**Background**

An operator of first-person-view (FPV) race courses hires out small quadcopters by the heat and runs a training school. The pilots are beginners, so craft hit gates and the ground every day, and the operator's own workshop repairs them and pays for the parts. It needs an FPV racing quadcopter, ready wired. It already owns the batteries, radios, receivers and goggles.

**Goals**

- Race class: 220 mm between diagonally opposite motors.
- Carry 0.3 kg on top: the battery and, at times, an action camera.
- Static thrust at full throttle of at least four times the loaded weight.
- Pilot's camera adjustable by hand from level to 35° upward.
- Any one damaged motor, speed controller, camera or propeller can be replaced alone, with hand tools and a soldering iron.
- No propeller may work loose in use.

**Constraints**

- 2,000 craft a year.
- Target price 250 euros a craft, without battery, receiver and radio. A replacement for a broken frame part should cost no more than 10 euros.
- Mass at most 450 g without battery.
- With propellers fitted, the craft lies flat in a transport tray 320 mm square. The battery lead may be folded over.
- Batteries: four-cell lithium polymer, 14.8 V nominal, 72 x 35 x 35 mm, up to 185 g, with XT60 connectors.
- Receivers: 5 V, with one control and one telemetry line.
- Video: analogue, 5.8 GHz, 25 mW, to suit the goggles and the licence-free limit.
- Flown outdoors in dry weather, over grass and grit.

**Design reasoning**

**Four discs and a camera on a 220 mm diagonal**

The heaviest craft that the brief allows weighs 0.45 + 0.3 = 0.75 kg, or 7.4 N. Four times that is 29.4 N, so each rotor must give 7.4 N.

A plus layout, with one arm forward, would be 220 mm plus a propeller across. With 127 mm propellers that is 347 mm, which fits the tray only cornerwise, and the front disc would stand before the camera. I take an X.

Propeller size comes next. At 7.4 N a 102 mm disc needs 144 W of ideal power and a 127 mm disc 115 W. A 152 mm disc would overlap its neighbour, because the motors are only 150 mm apart fore and aft. So 127 mm it is.

The arms stand at 47° to the centre line, and the camera decides that. Its cage rises through the plane of the front discs, and its outer faces are 14 mm from the centre line. At 45° the tips would pass 77.8 - 63.5 - 14 = 0.3 mm from it; at 47° the gap is 2.9 mm, of which the arm's bend at full thrust takes up to 1.3 mm. The discs then sweep 277 by 288 mm.

**A frame that is cheap to break**

Separate arms clamped between centre plates would be quick to change. They need a second plate, about 18 g if it is 80 mm square and 2 mm thick. They also lose the braces that tie neighbouring motor pads together against a sideways blow. I choose one routed plate, 4 mm thick, with arms 13 mm wide and bowed braces round the edge.

The price of a broken part settles the material. Woven carbon-epoxy sheet is several times stiffer and stronger, but also several times dearer, and beginners will break plates. I use phenolic laminate for all the plates. At 9 N of thrust the weakest arm section is at the post hole, where 11.7 mm of width is left: 9 x 76.5 / (11.7 x 4² / 6) = 22 MPa, against roughly 100 MPa for the sheet. Stiffness is the cost of this choice. With a modulus near 7 GPa a plain arm of 85 mm would rise 9 x 85³ / (3 x 7,000 x 69) = 3.8 mm at full thrust, a little less with its braces, and with about 45 g at its end it swings at some 40 Hz. The flight controller has to be tuned round that.

Routing needs no die at 2,000 a year. It asks for rounded inside corners, 1.6 mm here, and small relief holes where tabs meet shoulders.

The board stack's screws end 18 mm above the main plate, so four turned aluminium posts hold the 2 mm top plate at 20 mm. The pack lies on that plate under a 20 mm strap, and the action camera lies on the pack under the same strap. The way round pack and plate is 2 x (38 + 37) = 150 mm. A camera 60 mm wide and 45 mm high makes it at most 2 x (60 + 82) = 284 mm, which is 84 mm more than a 200 mm strap has. I take one of 350 mm, which leaves 66 mm to overlap. With the pack alone, its end goes round a second time.

The camera hangs between two 1.5 mm cage sides on one M2 screw each side, which is both pivot and clamp. Three cross posts and a milled foot hold the sides together, with a roof trapped between them. Two tabs and one screw from below fix the cage to the deck.

**Thrust, and nuts that stay on**

Each motor drives its propeller directly. A 2205 stator at 2,300 rpm a volt gives 4.15 mN m an ampere: 0.083 N m at its steady 20 A and 0.104 N m at the 25 A limit. At 21,000 rpm the limit is 228 W on the shaft. Nine newtons need 155 W of ideal power, which leaves 73 W for blade drag. I take 9 N as an estimate to be tested. Left free, the propeller would draw more than 25 A, so the flight controller reads a shunt for each motor and takes back the throttle.

Complete motors could be bought. In a crash, though, it is often the shaft or bell that suffers while the winding survives. I buy stators, magnets and bearings, and make the base, shaft, bell cap and flux ring, so that the bell with its shaft is a spare of its own, freed by one clip once the motor is off the arm. All four are turned, because the bearing seats and the bell must run true. Two 4 x 9 x 4 mm shielded bearings carry the shaft, and thrust goes through a clip and washer into the lower one.

Clockwise rotors have left-hand threads and the others right-hand ones, so propeller drag tightens every nut. The nuts also have nylon inserts.

Propellers are moulded in glass-filled nylon, 4,000 of each hand a year before spares. I estimate 17 MPa in the root fillets at full thrust, also to be tested. Motor guards and controller covers are moulded in plain nylon, 8,000 of each.

**Current, heat and wires**

One four-way controller in the centre would save three boards, but one burnt channel would scrap all four, and it would sit outside the propeller wash. Four separate controllers lie on the arms under slotted covers, each held by two cable ties. Each gives off an estimated 7 W at full throttle, so none may be run under load in still air. Their heat in the wash is still to be measured.

Four motors at 25 A draw 100 A. The XT60 plug takes 60 A steadily and 100 A in bursts, so full throttle is for bursts only. Beginners won't time them, so the flight controller adds up its four shunts and is set to bring the total back to 60 A after a burst, whose length has to be tested. Two 14 AWG leads run to the power board, with a tie over the video transmitter taking their pull. From there 18 AWG wires go out along the arms, and three 20 AWG phase wires enter each motor between the horns of its guard. Camera and transmitter plug into the flight controller.

**Building and mending**

Guards and motors go on the plate first, screwed from below. Then come the power board, the controllers with their wires and covers, the flight controller, the transmitter, the cage with its camera, the posts, the top plate and the strap. Propellers go on last, after the motors' order and sense have been tested. To change a motor, the workshop takes off the propeller, cuts the two ties of the controller's cover, removes four screws and unsolders three wires.

**Check against the brief**

- Class: met, 2 x 110 = 220 mm.
- Tray: met, 277 x 288 mm. The antenna ends 131 mm behind the centre, inside the rear discs' reach.
- Mass: met by estimate, 388 g; to be weighed.
- Payload: met for strength; the 0.3 kg presses on the top plate with 16 N at full thrust, for about 7 MPa against the sheet's rough 100 MPa. Met by estimate for the action camera's fixing, up to 60 mm wide and 45 mm high: at 0.05 N/mm² in shear the strap's overlap holds 66 x 20 x 0.05 = 66 N, so the two sides of the loop hold 132 N, about 45 times the payload's weight. Only friction keeps the camera from sliding out forward or aft; that has to be tested with the operator's camera.
- Thrust: 36 N against 6.75 N loaded is 5.3 times in a burst, by estimate; to be tested. Once the total is back at 60 A, the pack gives 0.6 of the power; power goes with thrust to the power 1.5, so about 36 x 0.6^(2/3) = 25.6 N is left, or 3.8 times: missed after a burst. Either about 36 g must come off, or the operator must be asked whether a burst is enough.
- Camera tilt: met, from level to about 39°, where the lens touches the top cross post. At 35° it clears by 1.5 mm. How tight the screws must be to hold in flight yet yield to a hand has to be tested.
- Batteries, receivers and video: met but for the video's power. The 72 x 35 mm pack lies on an 88 x 38 mm plate, and the flight controller has a four-pole receiver socket. The transmitter is a 25 mW unit, but the licence-free limit counts the antenna's gain too; that must be worked out and the output cut to suit. The receiver has no mount and must be taped in place.
- Single repairs: met for motor, controller, camera and propeller. A controller has five soldered wires and a plug; the camera, freed of two screws and a plug, leaves through the 30 mm between front and top posts.
- Propellers staying tight: to be tested, also under electric braking, which reverses the torque on the nuts.
- Grass and grit: to be tested. The bearings are only shielded, and the boards are open to the air.
- Volume: met in the choice of processes; routing and turning need no dies, and moulds are kept for the propellers, guards and covers.
- Price: not costed, neither the craft against 250 euros nor the main plate against 10 euros; both need quotes before release. Phenolic sheet, routing without dies and bells that can be replaced alone serve it.

The weak spots come from my own choices and stay open. The phenolic frame is soft, and its crash strength is untested; it must be crashed into a gate before release, and the plate thickened if it fails. The outline suits carbon-epoxy sheet of the same thickness if the operator will pay for it. A broken arm means a new main plate and moving everything across. The battery rail has no fuse, and pulling the plug is the only way to isolate it. A short after a crash could start a fire, so the positive lead needs a fuse at the plug, with a rating still to be worked out that bears the 100 A bursts.

The fuse is not in the model that follows; release waits for it.

design.py (build123d, millimetres) builds the pieces and their assembly, and ends with product, the parts list, where each made piece names the folder of its shop programs. Its other words: bodies: what moves as one, the first standing still; joins: how the copies of a body hold; joints: a tree, each at 0 in the pose drawn; holds_by: the pair that keeps a setting, or hand, or load; flexible: thin and springy; cables: drawn only; order: each copy with the way it comes from, and how far; show: about six seconds of the product at work; in_place: wound, tied or threaded where it sits; yearly: how many are made in a year; spec: the ratings, loads, sizes and flows of such a product; drives: what moves each axis; tools: tool points with their payload; balances: it walks, flies, swims or balances. Part 1 of 2:

FILE: design.py
from math import acos, atan, atan2, cos, degrees, hypot, pi, radians, sin, tan, tanh

from build123d import *


ON_BASE = (Align.CENTER, Align.CENTER, Align.MIN)
UNDER = (Align.CENTER, Align.CENTER, Align.MAX)
AHEAD = (Align.MIN, Align.CENTER, Align.CENTER)
BEHIND = (Align.MAX, Align.CENTER, Align.CENTER)

# Fasteners
M3, M3_CLEAR, M3_DRILL, M3_PITCH = 3, 3.2, 2.5, 0.5
M2, M2_CLEAR, M2_PITCH = 2, 2.2, 0.4
M5, M5_PITCH = 5, 0.8
BUTTON_D, BUTTON_H = 5.7, 1.65  # ISO 7380 M3
WAFER_D, WAFER_H, PIVOT_SCREW_L = 4, 0.6, 6  # a flat M2 head, clear of the blades
PIVOT_WASHER_D, PIVOT_WASHER_T = 5, 0.3  # ISO 7089 M2
LEAD_IN, EDGE_BREAK = 0.3, 0.2
DRAFT = 1

# Layout
ARM_LENGTH, ARM_ANGLE = 110, 47
MOTOR_X, MOTOR_Y = ARM_LENGTH * cos(radians(ARM_ANGLE)), ARM_LENGTH * sin(radians(ARM_ANGLE))
ROTORS = {  # heading of the arm, sense seen from above (1: anticlockwise), heading of a blade
    "front left": (180 + ARM_ANGLE, -1, 73),
    "front right": (180 - ARM_ANGLE, 1, 48),
    "rear right": (ARM_ANGLE, -1, 53),
    "rear left": (-ARM_ANGLE, 1, 54),
}
HEADINGS = [heading for heading, _, _ in ROTORS.values()]

# Main plate
LAMINATE = "phenolic laminate"
PLATE_T = 4
DECK_Z = BUTTON_H + PLATE_T
PAD_R, PAD_TAPER = 16.5, 24
ARM_W, ARM_ROOT_W, ARM_FLARE = 13, 20, 46
SIDE_BRACE_OUT, SIDE_BRACE_IN, SIDE_BRACE_R = 82, 75, 215
END_BRACE_OUT, END_BRACE_IN, END_BRACE_R = 81.5, 73, 400
SIDE_STRUT, SIDE_STRUT_W = ((-1.5, 77.5), (39.5, 44)), 4
REAR_STRUT, REAR_STRUT_W = ((42, 39), (78, 36)), 3.5
CENTRE_W, NOSE_W, NOSE_X, NOSE_R = 36, 35, -84, 2.5
SPINE_W, SPINE_ROOT_X = 12, 40
CORNER_R = 1.6
CENTRE_HOLE = 14
MOTOR_HOLES = [(span / 2 * cos(radians(a)), span / 2 * sin(radians(a))) for span, a in ((16, 45), (19, 135), (16, 225), (19, 315))]  # 16 x 19 motor mount
RELIEF_D = 8
STACK_PITCH = 30.5  # 30.5 mm flight stack
STACK_HOLES = [(a * STACK_PITCH / 2, b * STACK_PITCH / 2) for a in (-1, 1) for b in (-1, 1)]

# Posts and top plate
POST_D, POST_H, POST_AT = 5, 20, 33.5
POST_THREAD, POST_DRILLED = 6, 8
POST_HOLES = [(POST_AT * cos(radians(h)), POST_AT * sin(radians(h))) for h in HEADINGS]
TOP_T, TOP_W, EAR_R, EAR_ROOT_W = 2, 38, 3.7, 15
TOP_Z = DECK_Z + POST_H
TOP_FRONT, TOP_FRONT_W, TOP_REAR, TOP_REAR_W = -44, 32, 44, 30
EAR_FROM, EAR_TO, SHOULDER_W = 11, 33, 33
TOP_CORNER_R = 4
AERIAL_HOLE, AERIAL_AT = 3, (38, 10)

# Camera cage: places are (x, height above the deck)
CAGE_T, CAGE_GAP, CAGE_RIM = 1.5, 25, 3.5
CAGE_POSTS = [(-93, 13.5), (-73, 42.5), (-49, 30.5)]
CAGE_WAIST, CAGE_CHIN = (-56, 19), (-79, 10)
TAB_X, TAB_L, TAB_H = -69, 14, 3.8
SLOT_W, DOG_BONE = 1.7, 2
ROOF_L, ROOF_TAB, ROOF_HOLE = 20, 8, 4
ROOF_AT = tuple((a + b) / 2 for a, b in zip(*CAGE_POSTS[1:]))
ROOF_SLOPE = degrees(atan2(CAGE_POSTS[2][1] - CAGE_POSTS[1][1], CAGE_POSTS[2][0] - CAGE_POSTS[1][0]))
FOOT_SIDE, FOOT_SCREW_Z = 8, 5
TILT = 20
PIVOT, TILT_LEAST, TILT_MOST = (-63, 21.5), -26, 40  # the lens ends the tilt on the foot and on the top post
CAMERA_H, CAMERA_DEPTH, CAMERA_BOSS, CAMERA_THREAD = 17, 10, 7, 5
LENS_D, LENS_REACH, LENS_L, GLASS_D, GLASS_AT = 15, 21.5, 7, 9, 20
SLACK_X, SLACK_Z = -49, 6.5  # the camera's lead hangs in a bight ahead of the capacitor, which the tilt takes up

# Motor 2205: heights from the underside of its base
BASE_D, BASE_FOOT_D, BASE_T, BAYS, BAY_D, BAY_AT = 28, 25, 4.5, 4, 10.4, 12
STATOR_SEAT_D, TUBE_D, TUBE_H = 12.4, 11, 13.5
BOND = 0.04
BEARING_BORE, BEARING_D, BEARING_W, INNER_RING_D, RING_GAP = 4, 9, 4, 5.6, 0.1  # bearing 684, with C3 play
BEARING_SEAT, SHOULDER_BORE = BEARING_D - 0.015, 7.8  # reamed N7; the rings go in wet with retaining compound
UNDERCUT_D, UNDERCUT_W = 9.1, 0.8  # the reamer runs out in it
STATOR_D, STATOR_H, STATOR_Z, TEETH = 22, 5, 6.9, 12
YOKE_D, TOOTH_W, SHOE_T, SLOT_MOUTH = 13.6, 1.8, 0.8, 1.3
END_TURN, COIL_GAP, PHASE_PITCH, PHASE_Z, SPLICE_R = 2, 0.3, 2, 3.3, 11.5
BELL_D, RING_BORE, RING_Z, RING_H = 28, 26, 5.5, 9.5
POLES, MAGNET_W, MAGNET_H, AIR_GAP = 14, 4.4, 6, 0.2
CAP_Z, SPIGOT_H, SPIGOT_D, CAP_BORE, CAP_CEILING = RING_Z + RING_H, 2.5, RING_BORE + 0.03, 23.6, 16  # the ring is pressed on, wet with retaining compound
COMB_H, COMB_D, COMB_GAP = 1.2, RING_BORE - 0.1, MAGNET_W + 0.05  # teeth under the spigot lead the ring on and space the magnets
MAGNET_Z = CAP_Z - SPIGOT_H - MAGNET_H
PUTTY_W, PUTTY_H, PUTTY_ARC, PUTTY_Z = 1.5, 0.8, 20, 14.8  # size and place differ from bell to bell
CAP_RIM_Z, CAP_STEP, MOTOR_H, PROP_SEAT_D = 17.5, 0.5, 20, 13
VENTS, VENT_IN, VENT_OUT, SPOKE_W, VENT_R = 6, 7.2, 11.4, 2.4, 1.6
NOTCHES, NOTCH_W, NOTCH_AT, NOTCH_Z = 12, 2, 13.3, 16.3
WASHER_T, CLIP_T, CLIP_D, GROOVE_D, GROOVE_W = 0.5, 0.6, 7, 3.2, 0.65  # DIN 6799 3.2; the shim is chosen to leave 0.05 of end play
SHAFT_END, SHAFT_STEP_D, COLLAR_D, COLLAR_T = -2.4, 5.4, 7.5, 1.2
HUB_BORE, PRESS = 5.5, 0.035  # reamed H7 on a ground seat: it holds the shaft against the lock nut while a hand holds the bell
JOURNAL_D = BEARING_BORE - 0.008  # g5: the bell slides out of its bearings
SPINDLE_D = M5 - 0.02  # centres the propeller's bore
SHAFT_SEAT_Z, THREAD_Z, SHAFT_TOP = 19.7, 25, 34.3

# Propeller 5 x 4.5, three blades, of glass-filled nylon: 17 MPa in the root fillets at full thrust
PROP_D, PROP_PITCH, BLADES, STEEPEST = 127, 114, 3, 27
HUB_D, HUB_H, HUB_DRAFT, PROP_BORE = 13, 7.5, 0.7, 5  # the bore is reamed
HUB_POCKET_D, HUB_POCKET_AT, HUB_POCKET_H = 1.8, 4.5, 5
CAMBER, ROOT_R = 0.035, 1.2
ROOT_ANGLE, ROOT_TWIST = 10, 1.2  # the blade flattens into the hub: degrees on the axis, and degrees a mm from there
BLADE_Z, CONING, STACKED_AT = 3.9, 1, 0.45  # the sections' centres lie on the line of the pull of spin and thrust together
SECTION_POINTS, SWELL = 24, 2.6  # the aerofoil is thickest at a third of its chord; its trailing edge is no thinner than will fill
BLADE = [  # radius, chord, thickness, thickness of the trailing edge, share of the width ahead of the blade's axis
    (3.5, 7.6, 3.6, 1.2, 0.46), (9, 10.6, 3, 0.9, 0.46), (15, 14.2, 2.2, 0.6, 0.45), (22, 16.6, 1.7, 0.5, 0.44),
    (30, 16.4, 1.5, 0.5, 0.44), (38, 15, 1.4, 0.5, 0.45), (46, 13.4, 1.3, 0.5, 0.46), (53, 12, 1.2, 0.5, 0.47),
    (58, 10.8, 1.1, 0.5, 0.48), (61.5, 8.8, 1.1, 0.5, 0.49), (PROP_D / 2, 5, 1, 0.5, 0.5),
]
NUT_AF, NUT_FLANGE, NUT_H, NUT_THREAD = 8, 10.5, 6.2, 5

# Motor guard
GUARD_FLOOR, GUARD_WALL, GUARD_R, GUARD_PLAY = 1, 1.6, 0.6, 0.15  # the motor stands on the plate through the floor, which lies under its flange
GUARD_H, HORN_H, HORN_X, HORN_W, HORN_R = 15, 5, -21, 19, 3

# Speed controller and its cover
ESC_AT = 63.5
ESC_L, ESC_W, ESC_T, ESC_Z = 28, 14, 1.2, 2
ESC_PAD_L, ESC_PAD_W, ESC_PAD_T, ESC_PAD_AT = 5, 12, 3, 1.5  # under the bare middle of the board, squeezed by a third
FOAM_R = 0.5
ESC_LAND_X, ESC_POWER_Y, ESC_SIGNAL_Y, ESC_PHASE_Y = 11.4, 4.1, 0.9, 4.1  # solder lands
COVER_L, COVER_W, COVER_H, COVER_WALL, COVER_R = 31, 17, 7.4, 1.2, 1.8
COVER_SLOTS, COVER_SLOT_W, COVER_SLOT_PITCH = ((-12, 3), (0, 7), (12, 3)), 2.2, 4.8
LEDGE_AT, LEDGE_T, LEDGE_LAP, LEDGE_R = 7, 0.8, 0.7, 0.3  # four ribs hold the board's edges down on its pad
LUG_L, LUG_T, LUG_H, LUG_PLAY = 1, 1.2, 1.5, 0.25  # four lugs astride the arm
WIRE_WAY_W, WIRE_WAY_H = 10.6, 5.6
TIE_AT, TIE_W, TIE_T, TIE_HEAD = 8.5, 2.5, 0.9, 4
TIE_GROOVE_W, TIE_GROOVE = 3.3, 0.4
INLINE_AT, INLINE_TURN, INLINE_L, INLINE_W, INLINE_H, INLINE_PITCH = (40.8, 3.6), 8, 8, 7.6, 4, 2  # connector in the signal lead

# Board stack
BOARD, BOARD_T, BOARD_R = 36, 1.6, 2.5
LOWER_SPACER, UPPER_SPACER, SPACER_AF, STACK_NUT_H, STACK_SCREW_L = 2.4, 6, 5.5, 2.4, 22
LOCK_RING_D, LOCK_NUT_H = 5.2, 4  # ISO 10511 M3
POWER_Z = DECK_Z + LOWER_SPACER
CONTROL_Z = POWER_Z + BOARD_T + UPPER_SPACER
TAIL_X, TAIL_W, BATTERY_LAND = 30, 23, (24, 5.2)
POWER_LAND, SIGNAL_LAND = (14.5, 6.8), (14, 1.8)  # along and across each arm
HEADER_AT, HEADER_PINS, HEADER_PITCH, HEADER_H = (-9, 0), 7, 1.27, 1.6
HEADER_NETS = dict(enumerate(("M2", "M3", "AMPS2", "AMPS3", "VSENSE", "+5V", "GND", "GND", "GND", "VIDEO_5V", "AMPS1", "AMPS4", "M1", "M4"), 1))
PACK_VOLTS, ESC_AMPS, LIMIT_AMPS = 14.8, 20, 25  # a motor's steady current, and the limit to which it is held
CAN_D, CAN_L, CAN_X, CAN_PITCH, CAN_LEAD_D, CAN_HOLE_X, CAN_HOLE_D = 10, 20, -31, 5, 0.6, -16.4, 0.9  # the bulk capacitor lies ahead of the stack
CAN_PAD_L, CAN_PAD_W, CAN_PAD_T, CAN_BED = 16, 8, 2, 0.7
CAN_Z = DECK_Z + CAN_PAD_T - CAN_BED + CAN_D / 2
SOCKET_W, SOCKET_L, SOCKET_H, SOCKET_X = 5, 4.2, 2.9, 15  # JST SH, three poles
PLUG_IN, PLUG_OUT, PLUG_GRIP = 2.8, 2, 0.04

# Video transmitter, antenna, battery lead and strap
VTX_X, VTX_L, VTX_W, VTX_H = 57, 30, 18, 6.5
VTX_PAD_L, VTX_PAD_W, VTX_PAD_T, VTX_TIE_X, ANTENNA_TIE_X = 28, 10, 2, 49, 68
VTX_Z = DECK_Z + VTX_PAD_T
SMA_D, SMA_PITCH, SMA_L, SMA_Z, SMA_ENGAGED = 6.35, 0.7, 9, 3.8, 5  # RP-SMA, 1/4-36
SMA_NUT_AF, SMA_NUT_L = 8, 9
WHIP_D, WHIP_TIP_D, WHIP_L, WHIP_RISE = 5.5, 7.4, 46, 3
PLUG_AT, PLUG_W, PLUG_T, PLUG_L, SHEATH_L, POLE_PITCH = (85, 0, 57.5), 15.6, 8.2, 16, 7.5, 7.2  # XT60
STRAP_W, STRAP_T = 20, 1.5
STRAP_LOOP = [(-21.5, 4), (-20.5, 14), (-11, 23.5), (4, 26.5), (19, 24), (27, 15), (26.5, 4.5)]  # (y, height above the posts)
LEAD_D, POWER_WIRE_D, PHASE_WIRE_D, THIN_WIRE_D = 3.5, 2, 1.7, 0.9  # 14, 18, 20 and 28 AWG


def corners(sketch):
    """The vertices at which a sketch's outline has a kink."""
    found = []
    for vertex in sketch.vertices():
        ways = [e.tangent_at(k) for e in sketch.edges() for k in (0, 1) if (e @ k - Vector(vertex)).length < 1e-5]
        if ways[0].cross(ways[1]).length > 0.01:
            found.append(vertex)
    return found


def teardrop(radius, tip_x, tip_w):
    """A circle whose tangents run to a blunt tip on -x."""
    touch = atan2(tip_w / 2, tip_x) - acos(radius / hypot(tip_x, tip_w / 2))
    x, y = radius * cos(touch), radius * sin(touch)
    with BuildSketch() as drop:
        with BuildLine():
            Polyline((x, y), (tip_x, tip_w / 2), (tip_x, -tip_w / 2), (x, -y))
            ThreePointArc((x, -y), (radius, 0), (x, y))
        make_face()
    return drop.sketch


def strut(ends, width):
    """A straight bar between two points."""
    a, b = Vector(ends[0]), Vector(ends[1])
    with BuildSketch() as bar:
        with Locations((a + b) / 2):
            Rectangle((b - a).length, width, rotation=degrees(atan2(b.Y - a.Y, b.X - a.X)))
    return bar.sketch


def brace_radius(along, across, edge):
    """Radius of a brace's outer edge, which runs tangent into two motor pads."""
    return (along ** 2 + (edge - across) ** 2 - PAD_R ** 2) / (2 * (PAD_R - edge + across))


def plate_outline():
    side_r, end_r = brace_radius(MOTOR_X, MOTOR_Y, SIDE_BRACE_OUT), brace_radius(MOTOR_Y, MOTOR_X, END_BRACE_OUT)
    motor = Vector(MOTOR_X, MOTOR_Y)
    side = motor + (Vector(0, SIDE_BRACE_OUT + side_r) - motor).normalized() * PAD_R
    end = motor + (Vector(END_BRACE_OUT + end_r, 0) - motor).normalized() * PAD_R
    with BuildSketch() as outline:
        with BuildLine():
            for way in (1, -1):
                ThreePointArc((-side.X, way * side.Y), (0, way * SIDE_BRACE_OUT), (side.X, way * side.Y))
                ThreePointArc((way * end.X, -end.Y), (way * END_BRACE_OUT, 0), (way * end.X, end.Y))
                for hand in (1, -1):
                    ThreePointArc(*[(way * p.X, hand * p.Y) for p in (side, motor + motor.normalized() * PAD_R, end)])
        make_face()
        Polygon((NOSE_X, NOSE_W / 2 - NOSE_R), (NOSE_X, NOSE_R - NOSE_W / 2), (-END_BRACE_IN, -NOSE_W / 2 - 2 * NOSE_R), (-END_BRACE_IN, NOSE_W / 2 + 2 * NOSE_R), align=None)
        fillet(corners(outline.sketch), CORNER_R)
    return outline.sketch


def plate_windows():
    pad = teardrop(PAD_R, -PAD_TAPER, ARM_W)
    with BuildSketch() as arm:
        Polygon((0, -ARM_ROOT_W / 2), (ARM_FLARE, -ARM_W / 2), (ARM_LENGTH - PAD_TAPER, -ARM_W / 2),
                (ARM_LENGTH - PAD_TAPER, ARM_W / 2), (ARM_FLARE, ARM_W / 2), (0, ARM_ROOT_W / 2), align=None)
        with Locations((ARM_LENGTH, 0)):
            add(pad)
    struts = [strut([(x, hand * y) for x, y in ends], width) for ends, width in ((SIDE_STRUT, SIDE_STRUT_W), (REAR_STRUT, REAR_STRUT_W)) for hand in (1, -1)]
    with BuildSketch() as windows:
        Rectangle(2 * (MOTOR_X + PAD_R / 2), 2 * (MOTOR_Y + PAD_R / 2))
        with PolarLocations(SIDE_BRACE_IN + SIDE_BRACE_R, 2, 90):
            Circle(SIDE_BRACE_R, mode=Mode.SUBTRACT)
        with PolarLocations(END_BRACE_IN + END_BRACE_R, 2):
            Circle(END_BRACE_R, mode=Mode.SUBTRACT)
        for heading in HEADINGS:
            add(arm.sketch, rotation=heading, mode=Mode.SUBTRACT)
        add(struts, mode=Mode.SUBTRACT)
        Rectangle(CENTRE_W, CENTRE_W, mode=Mode.SUBTRACT)
        Rectangle(-NOSE_X, NOSE_W, align=(Align.MAX, Align.CENTER), mode=Mode.SUBTRACT)
        Polygon((0, -CENTRE_W / 2), (SPINE_ROOT_X, -SPINE_W / 2), (END_BRACE_OUT, -SPINE_W / 2),
                (END_BRACE_OUT, SPINE_W / 2), (SPINE_ROOT_X, SPINE_W / 2), (0, CENTRE_W / 2), align=None, mode=Mode.SUBTRACT)
    return [window.fillet_2d(CORNER_R, corners(window)) for window in windows.faces()]


def along_arms(distance):
    return [Rot(0, 0, heading) * Pos(distance, 0) for heading in HEADINGS]


def plate_holes():
    """Centres of the main plate's M3 clearance holes."""
    return [tuple((place * Pos(hole)).position)[:2] for place in along_arms(ARM_LENGTH) for hole in MOTOR_HOLES] + POST_HOLES + STACK_HOLES + [(TAB_X, 0)]


def make_main_plate():
    outline, windows = plate_outline(), plate_windows()
    with BuildPart() as plate:
        with BuildSketch():
            add(outline)
            add(windows, mode=Mode.SUBTRACT)
            with GridLocations(0, CAGE_GAP + CAGE_T, 1, 2), Locations((TAB_X, 0)):
                SlotCenterToCenter(TAB_L, SLOT_W, mode=Mode.SUBTRACT)
            Circle(CENTRE_HOLE / 2, mode=Mode.SUBTRACT)
            with Locations(*along_arms(ARM_LENGTH)):
                Circle(RELIEF_D / 2, mode=Mode.SUBTRACT)
            with Locations(*plate_holes()):
                Circle(M3_CLEAR / 2, mode=Mode.SUBTRACT)
        extrude(amount=PLATE_T)
    return plate.part


def make_top_plate():
    ear = teardrop(EAR_R, -POST_AT / 2, EAR_ROOT_W)
    with BuildPart() as plate:
        with BuildSketch() as outline:
            half = [(TOP_FRONT, TOP_FRONT_W / 2), (-EAR_TO, SHOULDER_W / 2), (-EAR_FROM, TOP_W / 2), (EAR_FROM, TOP_W / 2), (EAR_TO, SHOULDER_W / 2), (TOP_REAR, TOP_REAR_W / 2)]
            Polygon(*[(x, -y) for x, y in half], *half[::-1], align=None)
            fillet([v for v in outline.vertices() if v.X < TOP_FRONT + 0.1 or v.X > TOP_REAR - 0.1], TOP_CORNER_R)
            with Locations(*along_arms(POST_AT)):
                add(ear)
            fillet(corners(outline.sketch), TOP_CORNER_R)
            with Locations(*POST_HOLES):
                Circle(M3_CLEAR / 2, mode=Mode.SUBTRACT)
            with Locations(AERIAL_AT, (AERIAL_AT[0], -AERIAL_AT[1])):
                Circle(AERIAL_HOLE / 2, mode=Mode.SUBTRACT)
        extrude(amount=TOP_T)
    return plate.part


def post(length):
    with BuildPart() as rod:
        Cylinder(POST_D / 2, length, align=ON_BASE)
        chamfer(rod.edges().filter_by(GeomType.CIRCLE), EDGE_BREAK)
        for end in (Plane.XY.offset(length), Plane((0, 0, 0), z_dir=(0, 0, -1))):
            with Locations(end):
                Cylinder(M3 / 2, POST_THREAD, align=UNDER, mode=Mode.SUBTRACT)
                Cylinder(M3_DRILL / 2, POST_DRILLED, align=UNDER, mode=Mode.SUBTRACT)
    return rod.part


def make_body_post():
    return post(POST_H)


def make_cage_post():
    return post(CAGE_GAP)


def make_cage_side():
    with BuildPart() as side:
        with BuildSketch() as outline:
            Polygon(*CAGE_POSTS[::-1], CAGE_CHIN, (CAGE_CHIN[0], -CAGE_RIM), (CAGE_WAIST[0], -CAGE_RIM), CAGE_WAIST, align=None)
            offset(amount=CAGE_RIM)
            Rectangle(ARM_LENGTH, 3 * CAGE_RIM, align=(Align.MAX, Align.MAX), mode=Mode.SUBTRACT)
            fillet(corners(outline.sketch), CORNER_R)
            with Locations((TAB_X, 0)):
                Rectangle(TAB_L, TAB_H, align=(Align.CENTER, Align.MAX))
            chamfer(outline.vertices().group_by(Axis.Y)[0], 2 * LEAD_IN)
            with Locations(*[(TAB_X + way * (TAB_L + DOG_BONE) / 2, 0) for way in (1, -1)]):
                Circle(DOG_BONE / 2, mode=Mode.SUBTRACT)
            with Locations(*CAGE_POSTS, (TAB_X, FOOT_SCREW_Z)):
                Circle(M3_CLEAR / 2, mode=Mode.SUBTRACT)
            with Locations(PIVOT):
                Circle(M2_CLEAR / 2, mode=Mode.SUBTRACT)
            with Locations(ROOF_AT):
                SlotCenterToCenter(ROOF_TAB, SLOT_W, rotation=ROOF_SLOPE, mode=Mode.SUBTRACT)
        extrude(amount=CAGE_T)
    return side.part


def make_cage_roof():
    with BuildPart() as roof:
        with BuildSketch() as outline:
            RectangleRounded(ROOF_L, CAGE_GAP, 1)
            Rectangle(ROOF_TAB, CAGE_GAP + 2 * CAGE_T)
            tips = outline.vertices().group_by(Axis.Y)
            chamfer(tips[0] + tips[-1], LEAD_IN)
            with GridLocations(ROOF_TAB + DOG_BONE, CAGE_GAP, 2, 2):
                Circle(DOG_BONE / 2, mode=Mode.SUBTRACT)
            Circle(ROOF_HOLE / 2, mode=Mode.SUBTRACT)
        extrude(amount=CAGE_T)
    return roof.part


def make_cage_foot():
    with BuildPart() as foot:
        Box(FOOT_SIDE, CAGE_GAP, FOOT_SIDE, align=ON_BASE)
        for way in (1, -1):
            with Locations(Plane((0, way * CAGE_GAP / 2, FOOT_SCREW_Z), z_dir=(0, way, 0))):
                Cylinder(M3 / 2, POST_THREAD, align=UNDER, mode=Mode.SUBTRACT)
                Cylinder(M3_DRILL / 2, POST_DRILLED, align=UNDER, mode=Mode.SUBTRACT)
        Cylinder(M3 / 2, FOOT_SIDE, align=ON_BASE, mode=Mode.SUBTRACT)
    return foot.part


def turned(profile):
    """A solid of revolution about z from (diameter, z) corners."""
    with BuildPart() as part:
        with BuildSketch(Plane.XZ):
            Polygon(*[(d / 2, z) for d, z in profile], align=None)
        revolve(axis=Axis.Z)
    return part.part


def make_motor_base():
    tube, c, land = TUBE_D - BOND, LEAD_IN, BEARING_W - UNDERCUT_W
    seat = [(BEARING_SEAT, c), (BEARING_SEAT, land), (UNDERCUT_D, land), (UNDERCUT_D, BEARING_W), (SHOULDER_BORE, BEARING_W)]
    blank = turned([(BEARING_SEAT + 2 * c, 0), (BASE_FOOT_D - 2 * c, 0), (BASE_FOOT_D, c), (BASE_FOOT_D, GUARD_FLOOR), (BASE_D, GUARD_FLOOR),
                    (BASE_D, BASE_T), (STATOR_SEAT_D, BASE_T), (STATOR_SEAT_D, STATOR_Z), (tube, STATOR_Z),
                    (tube, TUBE_H - c), (tube - 2 * c, TUBE_H), (BEARING_SEAT + 2 * c, TUBE_H), *[(d, TUBE_H - depth) for d, depth in seat], *seat[::-1]])
    with BuildPart() as base:
        add(blank)
        with PolarLocations(BAY_AT, BAYS):
            Cylinder(BAY_D / 2, BASE_T, align=ON_BASE, mode=Mode.SUBTRACT)
        with Locations(*MOTOR_HOLES):
            Cylinder(M3 / 2, BASE_T, align=ON_BASE, mode=Mode.SUBTRACT)
    return base.part


def make_stator_core():
    with BuildPart() as core:
        with BuildSketch():
            Circle(STATOR_D / 2)
            Circle(STATOR_D / 2 - SHOE_T, mode=Mode.SUBTRACT)
            with PolarLocations(STATOR_D / 2, TEETH, 180 / TEETH):
                Rectangle(4 * SHOE_T, SLOT_MOUTH, mode=Mode.SUBTRACT)
            with PolarLocations(0, TEETH):
                Rectangle(STATOR_D / 2 - SHOE_T / 2, TOOTH_W, align=(Align.MIN, Align.CENTER))
            Circle(YOKE_D / 2)
            Circle(TUBE_D / 2, mode=Mode.SUBTRACT)
        extrude(amount=STATOR_H)
    return core.part


def make_stator_winding():
    inner, outer = YOKE_D / 2 + 0.1, STATOR_D / 2 - SHOE_T - 0.4
    with BuildPart() as coil:
        for r in (inner, outer):
            with BuildSketch(Plane.YZ.offset(r)), Locations((0, STATOR_H / 2)):
                width = 2 * r * tan(pi / TEETH) - COIL_GAP
                RectangleRounded(width, STATOR_H + 2 * END_TURN, 0.4 * width)
        loft()
        Box(STATOR_D, TOOTH_W, STATOR_H, align=ON_BASE, mode=Mode.SUBTRACT)
    with BuildPart() as winding:
        with PolarLocations(0, TEETH):
            add(coil.part)
        with BuildSketch(Plane.XY.offset(0.2 - END_TURN)):  # the wires that link the coils
            Circle(inner + 1.4)
            Circle(inner + 0.5, mode=Mode.SUBTRACT)
        extrude(amount=0.9)
        with Locations((-SPLICE_R, 0, PHASE_Z - STATOR_Z - 1.1)):  # the sleeved splices to the three leads
            Box(2.6, 2 * PHASE_PITCH + 2, 3.2, align=(Align.MIN, Align.CENTER, Align.MIN))
    return winding.part


def make_flux_ring():
    c = EDGE_BREAK
    return turned([(RING_BORE + 2 * c, 0), (BELL_D - 2 * c, 0), (BELL_D, c), (BELL_D, RING_H), (RING_BORE + 2 * c, RING_H), (RING_BORE, RING_H - c), (RING_BORE, c)])


def make_magnet():
    with BuildPart() as magnet:
        with BuildSketch():
            Circle((RING_BORE - BOND) / 2)
            Circle(STATOR_D / 2 + AIR_GAP, mode=Mode.SUBTRACT)
            Rectangle(BELL_D, MAGNET_W, align=(Align.MIN, Align.CENTER), mode=Mode.INTERSECT)
        extrude(amount=MAGNET_H)
    return magnet.part


def make_putty():
    """One dab on the flux ring's bore, about +x."""
    with BuildPart() as dab:
        with BuildSketch(Plane.XZ.rotated((0, 0, -PUTTY_ARC / 2))), Locations((RING_BORE / 2, 0)):
            Rectangle(PUTTY_W, PUTTY_H, align=(Align.MAX, Align.MIN))
        revolve(axis=Axis.Z, revolution_arc=PUTTY_ARC)
    return dab.part


def cap_vent():
    """One of the windows between the cap's spokes, about +x."""
    with BuildSketch() as vent:
        Polygon((0, 0), *[(BELL_D * cos(pi / VENTS), way * BELL_D * sin(pi / VENTS)) for way in (-1, 1)], align=None)
        offset(amount=-SPOKE_W / 2, kind=Kind.INTERSECTION)
        Circle(VENT_OUT, mode=Mode.INTERSECT)
        Circle(VENT_IN, mode=Mode.SUBTRACT)
        fillet(corners(vent.sketch), VENT_R)
    return vent.sketch


def make_bell_cap():
    c, root, tips = LEAD_IN, CAP_Z - SPIGOT_H, CAP_Z - SPIGOT_H - COMB_H
    blank = turned([(CAP_BORE, tips), (COMB_D - 2 * c, tips), (COMB_D, tips + c), (COMB_D, root - c), (SPIGOT_D, root), (SPIGOT_D, CAP_Z), (BELL_D, CAP_Z),
                    (BELL_D, CAP_RIM_Z - CAP_STEP), (BELL_D - 2 * CAP_STEP, CAP_RIM_Z), (PROP_SEAT_D + 2 * CAP_STEP, MOTOR_H - CAP_STEP), (PROP_SEAT_D, MOTOR_H), (HUB_BORE, MOTOR_H),
                    (HUB_BORE, CAP_CEILING + c), (HUB_BORE + 2 * c, CAP_CEILING), (CAP_BORE, CAP_CEILING)])
    vent = cap_vent()
    with BuildPart() as cap:
        add(blank)
        with BuildSketch(Plane.XY.offset(CAP_CEILING)), PolarLocations(0, VENTS):
            add(vent)
        extrude(amount=MOTOR_H, mode=Mode.SUBTRACT)
        with BuildSketch(Plane.XY.offset(NOTCH_Z)), PolarLocations(BELL_D / 2, NOTCHES, 180 / NOTCHES):
            SlotCenterToCenter(BELL_D - 2 * NOTCH_AT, NOTCH_W)
        extrude(amount=MOTOR_H, mode=Mode.SUBTRACT)
        with BuildSketch(Plane.XY.offset(tips)), PolarLocations(RING_BORE / 2, POLES):
            Rectangle(2 * (BELL_D - RING_BORE), COMB_GAP)
        extrude(amount=COMB_H, mode=Mode.SUBTRACT)
    return cap.part


def shaft():
    c, seat, groove = LEAD_IN, HUB_BORE + PRESS, -WASHER_T - GROOVE_W
    return turned([(0, SHAFT_END), (JOURNAL_D - 2 * c, SHAFT_END), (JOURNAL_D, SHAFT_END + c), (JOURNAL_D, groove), (GROOVE_D, groove),
                   (GROOVE_D, -WASHER_T), (JOURNAL_D, -WASHER_T), (JOURNAL_D, TUBE_H), (SHAFT_STEP_D, TUBE_H), (SHAFT_STEP_D, CAP_CEILING - COLLAR_T),
                   (COLLAR_D, CAP_CEILING - COLLAR_T), (COLLAR_D, CAP_CEILING), (seat, CAP_CEILING), (seat, SHAFT_SEAT_Z - 2 * c), (SPINDLE_D, SHAFT_SEAT_Z),
                   (SPINDLE_D, THREAD_Z), (M5, THREAD_Z), (M5, SHAFT_TOP - 2 * c), (M5 - 4 * c, SHAFT_TOP), (0, SHAFT_TOP)])


def make_shaft_right_hand():
    """For the anticlockwise rotors: M5 right-hand, so that the propeller's drag tightens the nut."""
    return shaft()


def make_shaft_left_hand():
    """For the clockwise rotors: M5 left-hand."""
    return shaft()


def blade_line(row, sense, share):
    """The point of a section's camber line at a share of the chord from the leading edge."""
    r, chord, _, _, ahead = row
    angle = min(atan(PROP_PITCH / (2 * pi * r)), radians(STEEPEST), radians(ROOT_ANGLE + ROOT_TWIST * r))
    rise = (STACKED_AT - share) * sin(angle) + 4 * CAMBER * (share * (1 - share) - STACKED_AT * (1 - STACKED_AT))
    return Vector(r, sense * (ahead - share) * chord * cos(angle), BLADE_Z + r * tan(radians(CONING)) + chord * rise)


def blade_section(row, sense):
    """An aerofoil that swells between a round nose and a round trailing edge."""
    _, chord, thick, edge, _ = row
    across = (blade_line(row, sense, 1) - blade_line(row, sense, 0)).normalized().cross(Vector(sense, 0, 0))
    points = []
    for k in range(SECTION_POINTS):
        turn = pi / 2 + 2 * pi * k / SECTION_POINTS  # once round the section, with the points closest at its edges
        share = (1 - cos(turn)) / 2
        swell = SWELL * sin(turn) * (1 - share) ** 0.5 / 2
        height = thick * swell + edge * (1 - swell ** 2) * tanh(sin(turn) * (chord / edge) ** 0.5) * share
        points.append(blade_line(row, sense, share) + across * height / 2)
    return Face(Wire(Edge.make_spline(points, periodic=True, parameters=list(range(SECTION_POINTS + 1)))))


def propeller(sense):
    sections = [blade_section(row, sense) for row in BLADE]
    lean = 2 * HUB_H * tan(radians(HUB_DRAFT))
    hub = turned([(0, 0), (HUB_D, 0), (HUB_D - lean, HUB_H), (0, HUB_H)])
    with BuildPart() as blade:
        loft(sections)
    with BuildPart() as prop:
        add(hub, rotation=(0, 0, 180 / BLADES))
        with PolarLocations(0, BLADES):
            add(blade.part)
        fillet([edge for wire in prop.faces().filter_by(GeomType.CONE)[0].inner_wires() for edge in wire.edges()], ROOT_R)
        Cylinder(PROP_BORE / 2, HUB_H, align=ON_BASE, mode=Mode.SUBTRACT)
        Cone(PROP_BORE / 2 + LEAD_IN, PROP_BORE / 2, LEAD_IN, align=ON_BASE, mode=Mode.SUBTRACT)
        with PolarLocations(HUB_POCKET_AT, BLADES, 180 / BLADES):
            Cone(HUB_POCKET_D / 2, HUB_POCKET_D / 2 - HUB_POCKET_H * tan(radians(DRAFT)), HUB_POCKET_H, align=ON_BASE, mode=Mode.SUBTRACT)
    return prop.part


def make_propeller_cw():
    return propeller(-1)


def make_propeller_ccw():
    return propeller(1)


def make_motor_guard():
    slope = atan2(HORN_W / 2, HORN_X) - acos(PAD_R / hypot(HORN_X, HORN_W / 2)) - pi / 2
    past = 2 * GUARD_WALL
    outside = teardrop(PAD_R, HORN_X - past, HORN_W - 2 * past * tan(slope))
    inside = teardrop(PAD_R - GUARD_WALL, HORN_X - past, HORN_W - 2 * past * tan(slope) - 2 * GUARD_WALL / cos(slope))
    with BuildPart() as hollow:
        extrude(inside.moved(Pos(0, 0, GUARD_FLOOR)), amount=GUARD_H, taper=-DRAFT)
        fillet(hollow.edges().group_by(Axis.Z)[0], GUARD_R)
    with BuildPart() as guard:
        extrude(outside, amount=GUARD_H, taper=DRAFT)
        add(hollow.part, mode=Mode.SUBTRACT)
        with BuildSketch(Plane.XZ) as flank:
            Polygon((HORN_X, 0), (PAD_R + 1, 0), (PAD_R + 1, GUARD_H), (HORN_X + HORN_H * tan(radians(2 * DRAFT)), HORN_H), align=None)
            fillet(flank.vertices().sort_by(Axis.Y)[2], HORN_R)
        extrude(amount=PAD_R + 1, both=True, mode=Mode.INTERSECT)
        with BuildSketch():
            Circle(BASE_FOOT_D / 2 + GUARD_PLAY)
            with PolarLocations(BAY_AT, BAYS):  # tongues in the motor's bays keep the guard from turning
                Circle(BAY_D / 2 - GUARD_PLAY, mode=Mode.SUBTRACT)
        extrude(amount=GUARD_FLOOR, mode=Mode.SUBTRACT)
    return guard.part


def cover_room():
    """The hollow of the cover, with the wire ways through its ends, less the ribs that hold the board."""
    with BuildPart() as room:
        with BuildSketch():
            RectangleRounded(COVER_L - 2 * COVER_WALL, COVER_W - 2 * COVER_WALL, COVER_R - COVER_WALL)
        extrude(amount=COVER_H - COVER_WALL, taper=DRAFT)
        fillet(room.edges().group_by(Axis.Z)[-1], 0.4)
        with BuildSketch(Plane.YZ) as way:
            Trapezoid(WIRE_WAY_W + 0.6, WIRE_WAY_H, 90 - 3 * DRAFT, align=(Align.CENTER, Align.MIN))
            fillet(way.vertices().group_by(Axis.Y)[-1], 0.6)
        extrude(amount=COVER_L / 2 + 1, both=True)
        with BuildSketch(Plane.XY.offset(ESC_Z + ESC_T)), GridLocations(2 * LEDGE_AT, COVER_W, 2, 2):
            Rectangle(LEDGE_T, COVER_W - ESC_W + 2 * LEDGE_LAP)
        extrude(amount=COVER_H, taper=-DRAFT, mode=Mode.SUBTRACT)
        fillet([e for e in room.edges() if abs(abs(e.center().X) - LEDGE_AT) < LEDGE_T and e.center().Z > ESC_Z + ESC_T + LEDGE_R], LEDGE_R)
    return room.part


def make_esc_cover():
    room = cover_room()
    with BuildPart() as cover:
        with BuildSketch():
            RectangleRounded(COVER_L, COVER_W, COVER_R)
        extrude(amount=COVER_H, taper=DRAFT)
        fillet(cover.edges().group_by(Axis.Z)[-1], COVER_WALL)
        add(room, mode=Mode.SUBTRACT)
        with BuildSketch(Plane.XY.offset(COVER_H)):
            for x, length in COVER_SLOTS:
                with Locations((x, 0)), GridLocations(0, COVER_SLOT_PITCH, 1, 3):
                    RectangleRounded(length, COVER_SLOT_W, 0.6)
        extrude(amount=-COVER_WALL - 0.1, mode=Mode.SUBTRACT)
        with BuildSketch(Plane.XZ), Locations((TIE_AT, COVER_H), (-TIE_AT, COVER_H)):
            RectangleRounded(TIE_GROOVE_W, 2 * TIE_GROOVE, TIE_GROOVE - 0.05)
        extrude(amount=COVER_W, both=True, mode=Mode.SUBTRACT)
        with BuildSketch(), GridLocations(COVER_L - LUG_L - 0.2, ARM_W + 2 * LUG_PLAY + LUG_T, 2, 2):
            RectangleRounded(LUG_L, LUG_T, 0.4)
        extrude(amount=LUG_H, dir=(0, 0, -1), taper=3 * DRAFT)
    return cover.part


def make_speed_controller():
    with BuildPart() as board:
        with BuildSketch():
            RectangleRounded(ESC_L, ESC_W, 1)
        extrude(amount=ESC_T)
    return board.part


def make_power_board():
    with BuildPart() as board:
        with BuildSketch() as outline:
            RectangleRounded(BOARD, BOARD, BOARD_R)
            Rectangle(TAIL_X, TAIL_W, align=(Align.MIN, Align.CENTER))
            fillet(corners(outline.sketch), 1)
            with Locations(*STACK_HOLES):
                Circle(M3_CLEAR / 2, mode=Mode.SUBTRACT)
            with Locations((CAN_HOLE_X, 0)), GridLocations(0, CAN_PITCH, 1, 2):
                Circle(CAN_HOLE_D / 2, mode=Mode.SUBTRACT)
        extrude(amount=BOARD_T)
    return board.part


def make_flight_controller():
    with BuildPart() as board:
        with BuildSketch():
            RectangleRounded(BOARD, BOARD, BOARD_R)
            with Locations(*STACK_HOLES):
                Circle(M3_CLEAR / 2, mode=Mode.SUBTRACT)
        extrude(amount=BOARD_T)
    return board.part


def foam(length, width, thickness):
    with BuildPart() as pad:
        with BuildSketch():
            RectangleRounded(length, width, FOAM_R)
        extrude(amount=thickness)
    return pad.part


def make_esc_pad():
    return foam(ESC_PAD_L, ESC_PAD_W, ESC_PAD_T)


def make_transmitter_pad():
    return foam(VTX_PAD_L, VTX_PAD_W, VTX_PAD_T)


def make_capacitor_pad():
    return foam(CAN_PAD_L, CAN_PAD_W, CAN_PAD_T)


# Bought parts

def make_button_screw(length):
    with BuildPart() as screw:
        with BuildSketch(Plane.XZ):
            with BuildLine():
                Polyline((1.2, BUTTON_H), (0, BUTTON_H), (0, -length), (M3 / 2 - 0.35, -length), (M3 / 2, 0.35 - length), (M3 / 2, 0), (BUTTON_D / 2, 0), (BUTTON_D / 2, 0.25))
                RadiusArc((BUTTON_D / 2, 0.25), (1.2, BUTTON_H), -3)
            make_face()
        revolve(axis=Axis.Z)
        with BuildSketch(Plane.XY.offset(BUTTON_H)):
            RegularPolygon(1, 6, major_radius=False)
        extrude(amount=-1.1, mode=Mode.SUBTRACT)
    return screw.part


def make_pivot_screw():
    with BuildPart() as screw:
        Cylinder(WAFER_D / 2, WAFER_H, align=ON_BASE)
        fillet(screw.edges().sort_by(Axis.Z)[-1], LEAD_IN)
        Cylinder(M2 / 2, PIVOT_SCREW_L, align=UNDER)
        with BuildSketch(Plane.XY.offset(WAFER_H)):
            Rectangle(1.8, 0.5)
            Rectangle(0.5, 1.8)
        extrude(amount=-WAFER_H, mode=Mode.SUBTRACT)
    return screw.part


def make_spacer(height):
    with BuildPart() as spacer:
        with BuildSketch():
            RegularPolygon(SPACER_AF / 2, 6, major_radius=False)
            Circle(M3 / 2, mode=Mode.SUBTRACT)
        extrude(amount=height)
    return spacer.part


def make_stack_nut():
    with BuildPart() as nut:
        add(make_spacer(STACK_NUT_H))
        add(ring(M3, LOCK_RING_D, LOCK_NUT_H))
        chamfer(nut.edges().group_by(Axis.Z)[-1].sort_by(SortBy.RADIUS)[-1], 0.4)
    return nut.part


def make_prop_nut():
    blank = turned([(M5, 0), (NUT_FLANGE, 0), (NUT_FLANGE, 0.7), (NUT_AF, 1.5), (NUT_AF - 0.4, NUT_H - 0.7), (NUT_AF - 1.6, NUT_H), (M5, NUT_H)])
    with BuildPart() as nut:
        add(blank)
        with BuildSketch(Plane.XY.offset(0.7)):
            RegularPolygon(NUT_AF / 2 + 0.05, 6, major_radius=False)
            Circle(M5 / 2, mode=Mode.SUBTRACT)
        extrude(amount=NUT_THREAD - 1.2)
    return nut.part


def ring(bore, outside, height):
    with BuildPart() as part:
        Cylinder(outside / 2, height, align=ON_BASE)
        Cylinder(bore / 2, height, align=ON_BASE, mode=Mode.SUBTRACT)
    return part.part


def make_inner_ring():
    return ring(BEARING_BORE, INNER_RING_D, BEARING_W)


def make_outer_ring():
    bore = INNER_RING_D + 2 * RING_GAP
    return turned([(bore, 0.3), (SHOULDER_BORE, 0.3), (SHOULDER_BORE, 0), (BEARING_D, 0), (BEARING_D, BEARING_W), (SHOULDER_BORE, BEARING_W), (SHOULDER_BORE, BEARING_W - 0.3), (bore, BEARING_W - 0.3)])


def make_thrust_washer():
    return ring(BEARING_BORE + 0.1, 6, WASHER_T)


def make_pivot_washer():
    return ring(M2_CLEAR, PIVOT_WASHER_D, PIVOT_WASHER_T)


def make_clip():
    with BuildPart() as clip:
        with BuildSketch():
            Circle(CLIP_D / 2)
            Circle(GROOVE_D / 2, mode=Mode.SUBTRACT)
            Rectangle(CLIP_D, 0.85 * GROOVE_D, align=(Align.MIN, Align.CENTER), mode=Mode.SUBTRACT)
        extrude(amount=CLIP_T)
    return clip.part


def make_camera():
    """The origin is the pivot; the lens looks along -x."""
    barrel = turned([(0, 0), (LENS_D - 0.4, 0), (LENS_D - 0.4, LENS_REACH - LENS_L - 2), (12, LENS_REACH - LENS_L - 2), (12, LENS_REACH - LENS_L),  # M12 lens
                     (LENS_D, LENS_REACH - LENS_L), (LENS_D, LENS_REACH - 0.5), (LENS_D - 1, LENS_REACH), (LENS_D - 2.6, LENS_REACH), (GLASS_D, GLASS_AT),
                     (GLASS_D + 1, GLASS_AT), (GLASS_D + 1, GLASS_AT - 1), (0, GLASS_AT - 1)])
    with BuildPart() as camera:
        Box(CAMERA_DEPTH, CAGE_GAP - 1, CAMERA_H)
        fillet(camera.edges().filter_by(Axis.X), 2)
        Cylinder(CAMERA_BOSS / 2, CAGE_GAP, rotation=(90, 0, 0))
        add(barrel, rotation=(0, -90, 0))
        with Locations((CAMERA_DEPTH / 2, 0, -4)):
            Box(PLUG_OUT, SOCKET_W, SOCKET_H, align=AHEAD)
        for way in (1, -1):
            with Locations(Plane((0, way * CAGE_GAP / 2, 0), z_dir=(0, way, 0))):
                Cylinder(M2 / 2, CAMERA_THREAD, align=UNDER, mode=Mode.SUBTRACT)
    return camera.part


def make_camera_glass():
    with BuildPart() as glass:
        with BuildSketch():
            with BuildLine():
                crown, rim = (0.2 - LENS_REACH, 0), (-GLASS_AT, GLASS_D / 2)
                Polyline(crown, (1 - GLASS_AT, 0), (1 - GLASS_AT, GLASS_D / 2 + 0.5), (-GLASS_AT, GLASS_D / 2 + 0.5), rim)
                TangentArc(crown, rim, tangent=(0, 1))
            make_face()
        revolve(axis=Axis.X)
    return glass.part


def make_bulk_capacitor():
    """The can lies along x about the origin; its leads are bent down through the power board."""
    knee, tip = CAN_HOLE_X - CAN_X, POWER_Z - CAN_Z - CAN_LEAD_D
    with BuildPart() as capacitor:
        Cylinder(CAN_D / 2, CAN_L, rotation=(0, 90, 0))
        fillet(capacitor.edges().filter_by(GeomType.CIRCLE), 0.6)
        for y in (-CAN_PITCH / 2, CAN_PITCH / 2):
            with BuildLine() as lead:
                FilletPolyline((CAN_L / 2, y, 0), (knee, y, 0), (knee, y, tip), radius=1)
            with BuildSketch(Plane.YZ.offset(CAN_L / 2)), Locations((y, 0)):
                Circle(CAN_LEAD_D / 2)
            sweep(path=lead.line)
    return capacitor.part


def make_transmitter():
    with BuildPart() as vtx:
        Box(VTX_L, VTX_W, VTX_H, align=ON_BASE)
        fillet(vtx.edges().filter_by(Axis.X), 1.5)
        with Locations((-VTX_L / 2, 0, SMA_Z)):
            Box(PLUG_OUT, SOCKET_W, SOCKET_H, align=BEHIND)
    return vtx.part


def make_antenna_socket():
    with BuildPart() as socket:
        Box(SMA_D, SMA_D, 1.6, align=ON_BASE)
        Cylinder(SMA_D / 2, SMA_L, align=ON_BASE)
    return socket.part


def make_antenna_nut():
    with BuildPart() as nut:
        with BuildSketch():
            RegularPolygon(SMA_NUT_AF / 2, 6, major_radius=False, rotation=30)
        extrude(amount=SMA_NUT_L - 3)
        Cylinder(SMA_NUT_AF / 2 - 0.4, SMA_NUT_L, align=ON_BASE)
        Cylinder(SMA_D / 2, SMA_ENGAGED, align=ON_BASE, mode=Mode.SUBTRACT)
    return nut.part


def make_antenna_whip():
    with BuildPart() as whip:
        with BuildSketch(Plane.XZ) as half:
            Polygon((0, -1), (WHIP_D / 2, -1), (WHIP_D / 2 + 0.2, WHIP_L - 22), (WHIP_TIP_D / 2, WHIP_L - 15), (WHIP_TIP_D / 2, WHIP_L), (0, WHIP_L), align=None)
            fillet(half.vertices().group_by(Axis.X)[-1], 2.8)
        revolve(axis=Axis.Z)
        split(bisect_by=Plane.XY.rotated((0, WHIP_RISE, 0)))
    return whip.part


def plug_section(grow):
    """The keyed section of an XT60 plug."""
    with BuildSketch() as section:
        Rectangle(PLUG_T + 2 * grow, PLUG_W + 2 * grow)
        chamfer(section.vertices().group_by(Axis.Y)[-1], 2.4)
        fillet(section.vertices(), 0.6)
    return section.sketch


def make_battery_plug():
    outside, inside = plug_section(0), plug_section(-0.8)
    with BuildPart() as plug:
        extrude(outside, amount=PLUG_L)
        extrude(inside.moved(Pos(0, 0, PLUG_L)), amount=-8, mode=Mode.SUBTRACT)
        with GridLocations(0, POLE_PITCH, 1, 2):
            Cylinder(1.75, PLUG_L - 1, align=ON_BASE)
    return plug.part


def make_plug_sheath():
    outside = plug_section(0)
    with BuildPart() as sheath:
        extrude(outside, amount=SHEATH_L)
        chamfer(sheath.edges().group_by(Axis.Z)[0], 0.5)
    return sheath.part


def make_strap():
    # One closed loop, without the overlap that adjusts it to the pack, with or without a camera
    edge = TOP_W / 2
    with BuildSketch() as room:
        with BuildLine():
            Line((edge, 0), (-edge, 0))
            Spline((-edge, 0), *STRAP_LOOP, (edge, 0), tangents=((-1, 0), (-1, 0)), tangent_scalars=(0.9, 0.9))
        make_face()
    with BuildPart() as strap:
        with BuildSketch(Plane.YZ):
            add(room.sketch)
            offset(amount=STRAP_T)
            add(room.sketch, mode=Mode.SUBTRACT)
        extrude(amount=STRAP_W / 2, both=True)
    return strap.part


def cable_tie(width, low, high, waist, radius, leads=()):
    """A tie drawn tight round a part of that width, from low to high, the leads on top of it and the bar under it; the head lies on -y."""
    with BuildSketch() as room:
        Polygon((-waist / 2, -PLATE_T), (waist / 2, -PLATE_T), (width / 2, low), (width / 2, high), (-width / 2, high), (-width / 2, low), align=None)
        fillet(room.vertices().group_by(Axis.Y)[-1], radius)
        if leads:
            shoulder, crown = width / 2 - radius, high + LEAD_D
            Polygon((-shoulder, high), (shoulder, high), (max(leads) + LEAD_D / 4, crown), (min(leads) - LEAD_D / 4, crown), align=None)
    with BuildPart() as tie:
        with BuildSketch(Plane.YZ):
            add(room.sketch)
            offset(amount=TIE_T)
            add(room.sketch, mode=Mode.SUBTRACT)
        extrude(amount=TIE_W / 2, both=True)
        with Locations((0, -width / 2, low + 1)):
            Box(TIE_HEAD, TIE_HEAD - 1, TIE_HEAD - 0.5, align=(Align.CENTER, Align.MAX, Align.MIN))
    return tie.part


def make_cover_tie():
    return cable_tie(COVER_W, 0, COVER_H - TIE_GROOVE, ARM_W, 0.5)


def make_transmitter_tie():
    """It also takes the pull on the battery leads off their solder lands."""
    return cable_tie(VTX_W, VTX_PAD_T, VTX_PAD_T + VTX_H, SPINE_W, 1.5, (-LEAD_D / 2, LEAD_D / 2))


def make_antenna_tie():
    """It holds the transmitter's rear end down against a knock on the whip."""
    return cable_tie(VTX_W, VTX_PAD_T, VTX_PAD_T + VTX_H, SPINE_W, 1.5)

def make_signal_socket():
    """The mouth looks along +x."""
    with BuildPart() as socket:
        with Locations((-INLINE_L / 2, 0, INLINE_H / 2)):
            Box(INLINE_L - PLUG_OUT, INLINE_W, INLINE_H, align=AHEAD)
        fillet(socket.edges().filter_by(Axis.X), 0.4)
        with Locations((INLINE_L / 2 - PLUG_OUT, 0, INLINE_H / 2)):
            Box(PLUG_IN + 0.2, INLINE_W - 1, INLINE_H - 1, align=BEHIND, mode=Mode.SUBTRACT)
    return socket.part


def make_signal_plug():
    with BuildPart() as plug:
        with Locations((INLINE_L / 2 - PLUG_OUT, 0, INLINE_H / 2)):
            Box(PLUG_IN, INLINE_W - 1 + PLUG_GRIP, INLINE_H - 1, align=BEHIND)
            Box(PLUG_OUT, INLINE_W - 0.4, INLINE_H - 0.4, align=AHEAD)
    return plug.part


def make_stack_header():
    with BuildPart() as header:
        Box(3.4, HEADER_PINS * HEADER_PITCH, HEADER_H, align=ON_BASE)
        with GridLocations(HEADER_PITCH, HEADER_PITCH, 2, HEADER_PINS):
            Box(0.4, 0.4, HEADER_H + 3, align=ON_BASE)
    return header.part


def make_stack_socket():
    with BuildPart() as socket:
        Box(3.1, HEADER_PINS * HEADER_PITCH + 0.4, UPPER_SPACER - HEADER_H, align=ON_BASE)
        with GridLocations(HEADER_PITCH, HEADER_PITCH, 2, HEADER_PINS):
            Box(0.4, 0.4, 3.4, align=ON_BASE, mode=Mode.SUBTRACT)
    return socket.part


def make_lead_socket():
    """The mouth looks along +x."""
    with BuildPart() as socket:
        Box(SOCKET_L, SOCKET_W, SOCKET_H, align=ON_BASE)
        with Locations((SOCKET_L / 2, 0, SOCKET_H / 2)):
            Box(PLUG_IN + 0.2, SOCKET_W - 1, SOCKET_H - 1, align=BEHIND, mode=Mode.SUBTRACT)
    return socket.part


def make_lead_plug():
    with BuildPart() as plug:
        with Locations((SOCKET_L / 2, 0, SOCKET_H / 2)):
            Box(PLUG_IN, SOCKET_W - 1 + PLUG_GRIP, SOCKET_H - 1, align=BEHIND)
            Box(PLUG_OUT, SOCKET_W, SOCKET_H - 0.4, align=AHEAD)
    return plug.part


# Places
FLIP = Rot(180, 0, 0)
ARMS = [Rot(0, 0, heading) * Pos(0, 0, DECK_Z) for heading in HEADINGS]
MOTORS = [arm * Pos(ARM_LENGTH, 0, 0) for arm in ARMS]
BELLS = [Pos(motor.position) * Rot(0, 0, blade) for motor, (_, _, blade) in zip(MOTORS, ROTORS.values())]
CW, CCW = ([bell for bell, (_, sense, _) in zip(BELLS, ROTORS.values()) if sense == way] for way in (-1, 1))
DABS = [Pos(0, 0, MAGNET_Z - PUTTY_H), Rot(0, 0, 90) * Pos((CAP_BORE - RING_BORE) / 2, 0, PUTTY_Z)]  # under the magnets, and in the cap
ESCS = [arm * Pos(ESC_AT, 0, 0) for arm in ARMS]
FLANKS = [-1 if sin(radians(2 * heading)) < 0 else 1 for heading in HEADINGS]  # each arm's side that faces away from the centre line
INLINES = [arm * Pos(INLINE_AT[0], flank * INLINE_AT[1]) * Rot(0, 0, -flank * INLINE_TURN) for arm, flank in zip(ARMS, FLANKS)]
CAMERA = Pos(PIVOT[0], 0, DECK_Z + PIVOT[1]) * Rot(0, TILT, 0)
SOCKETS = [Rot(0, 0, turn) * Pos(SOCKET_X, 0, CONTROL_Z + BOARD_T) for turn in (180, 0)]
SMA = Pos(VTX_X + VTX_L / 2, 0, VTX_Z + SMA_Z) * Rot(0, 90, 0)


def on_cage(spot, way):
    """A screw's place on the outer face of the left (-1) or right (1) cage side."""
    return Pos(spot[0], way * (CAGE_GAP / 2 + CAGE_T), DECK_Z + spot[1]) * Rot(-90 * way, 0, 0)


if __name__ == "__main__":
    guard, cover, esc, esc_pad, cover_tie = make_motor_guard(), make_esc_cover(), make_speed_controller(), make_esc_pad(), make_cover_tie()
    base, core, winding, inner, outer = make_motor_base(), make_stator_core(), make_stator_winding(), make_inner_ring(), make_outer_ring()
    shaft_left, shaft_right = make_shaft_left_hand(), make_shaft_right_hand()
    cap, flux_ring, magnet, washer, clip, nut = make_bell_cap(), make_flux_ring(), make_magnet(), make_thrust_washer(), make_clip(), make_prop_nut()
    prop_cw, prop_ccw, side, cage_post, body_post = make_propeller_cw(), make_propeller_ccw(), make_cage_side(), make_cage_post(), make_body_post()
    m3x6, m3x8, m3x10, stack_screw = (make_button_screw(length) for length in (6, 8, 10, STACK_SCREW_L))
    pivot_screw, putty = make_pivot_screw(), make_putty()
    lower_spacer, upper_spacer, stack_nut = make_spacer(LOWER_SPACER), make_spacer(UPPER_SPACER), make_stack_nut()
    lead_socket, lead_plug, signal_socket, signal_plug, pivot_washer = make_lead_socket(), make_lead_plug(), make_signal_socket(), make_signal_plug(), make_pivot_washer()
    assembly = Compound(children=[
        Pos(0, 0, BUTTON_H) * make_main_plate(),  # Main plate-1
        Pos(0, 0, TOP_Z) * make_top_plate(),  # Top plate-1
        *[Pos(x, y, DECK_Z) * body_post for x, y in POST_HOLES],  # Body post
        *[Pos(x, y, BUTTON_H) * FLIP * m3x8 for x, y in POST_HOLES],  # Post screw
        *[Pos(x, y, TOP_Z + TOP_T) * m3x6 for x, y in POST_HOLES],  # Top screw
        Pos(0, 0, TOP_Z) * make_strap(),  # Battery strap-1
        *[Pos(0, y, DECK_Z) * Rot(90, 0, 0) * side for y in (-CAGE_GAP / 2, CAGE_GAP / 2 + CAGE_T)],  # Cage side
        *[Pos(x, CAGE_GAP / 2, DECK_Z + z) * Rot(90, 0, 0) * cage_post for x, z in CAGE_POSTS],  # Cage post
        Pos(ROOF_AT[0], 0, DECK_Z + ROOF_AT[1]) * Rot(0, -ROOF_SLOPE, 0) * Pos(0, 0, -CAGE_T / 2) * make_cage_roof(),  # Cage roof-1
        Pos(TAB_X, 0, DECK_Z) * make_cage_foot(),  # Cage foot-1
        *[on_cage(spot, way) * m3x6 for way in (-1, 1) for spot in CAGE_POSTS],  # Cage screw
        *[on_cage((TAB_X, FOOT_SCREW_Z), way) * m3x6 for way in (-1, 1)],  # Foot screw
        Pos(TAB_X, 0, BUTTON_H) * FLIP * m3x10,  # Deck screw-1
        CAMERA * make_camera(),  # Camera-1
        CAMERA * make_camera_glass(),  # Camera glass-1
        *[on_cage(PIVOT, way) * pivot_washer for way in (-1, 1)],  # Pivot washer
        *[on_cage(PIVOT, way) * Pos(0, 0, PIVOT_WASHER_T) * pivot_screw for way in (-1, 1)],  # Pivot screw
        *[motor * guard for motor in MOTORS],  # Motor guard
        *[motor * base for motor in MOTORS],  # Motor base
        *[motor * Pos(x, y, -PLATE_T) * FLIP * m3x8 for motor in MOTORS for x, y in MOTOR_HOLES],  # Motor screw
        *[motor * Pos(0, 0, STATOR_Z) * core for motor in MOTORS],  # Stator core
        *[motor * Pos(0, 0, STATOR_Z) * winding for motor in MOTORS],  # Stator winding
        *[motor * Pos(0, 0, z) * outer for motor in MOTORS for z in (0, TUBE_H - BEARING_W)],  # Bearing outer ring
        *[motor * Pos(0, 0, z) * inner for motor in MOTORS for z in (0, TUBE_H - BEARING_W)],  # Bearing inner ring
        *[bell * shaft_left for bell in CW],  # Shaft left-hand
        *[bell * shaft_right for bell in CCW],  # Shaft right-hand
        *[bell * cap for bell in BELLS],  # Bell cap
        *[bell * Pos(0, 0, RING_Z) * flux_ring for bell in BELLS],  # Flux ring
        *[bell * Rot(0, 0, 360 / POLES * k) * Pos(0, 0, MAGNET_Z) * magnet for bell in BELLS for k in range(POLES)],  # Magnet
        *[bell * dab * putty for bell in BELLS for dab in DABS],  # Balancing putty
        *[bell * Pos(0, 0, -WASHER_T) * washer for bell in BELLS],  # Thrust washer
        *[motor * Pos(0, 0, -WASHER_T - CLIP_T) * clip for motor in MOTORS],  # Shaft clip
        *[bell * Pos(0, 0, MOTOR_H) * prop_cw for bell in CW],  # Propeller CW
        *[bell * Pos(0, 0, MOTOR_H) * prop_ccw for bell in CCW],  # Propeller CCW
        *[bell * Pos(0, 0, MOTOR_H + HUB_H) * nut for bell in CW],  # Prop nut left-hand
        *[bell * Pos(0, 0, MOTOR_H + HUB_H) * nut for bell in CCW],  # Prop nut right-hand
        *[place * Pos(ESC_PAD_AT, 0, 0) * esc_pad for place in ESCS],  # ESC pad
        *[place * Pos(0, 0, ESC_Z) * esc for place in ESCS],  # Speed controller
        *[place * cover for place in ESCS],  # ESC cover
        *[place * Pos(way * TIE_AT, 0, 0) * Rot(0, 0, 90 - 90 * flank) * cover_tie for place, flank in zip(ESCS, FLANKS) for way in (-1, 1)],  # Cover tie
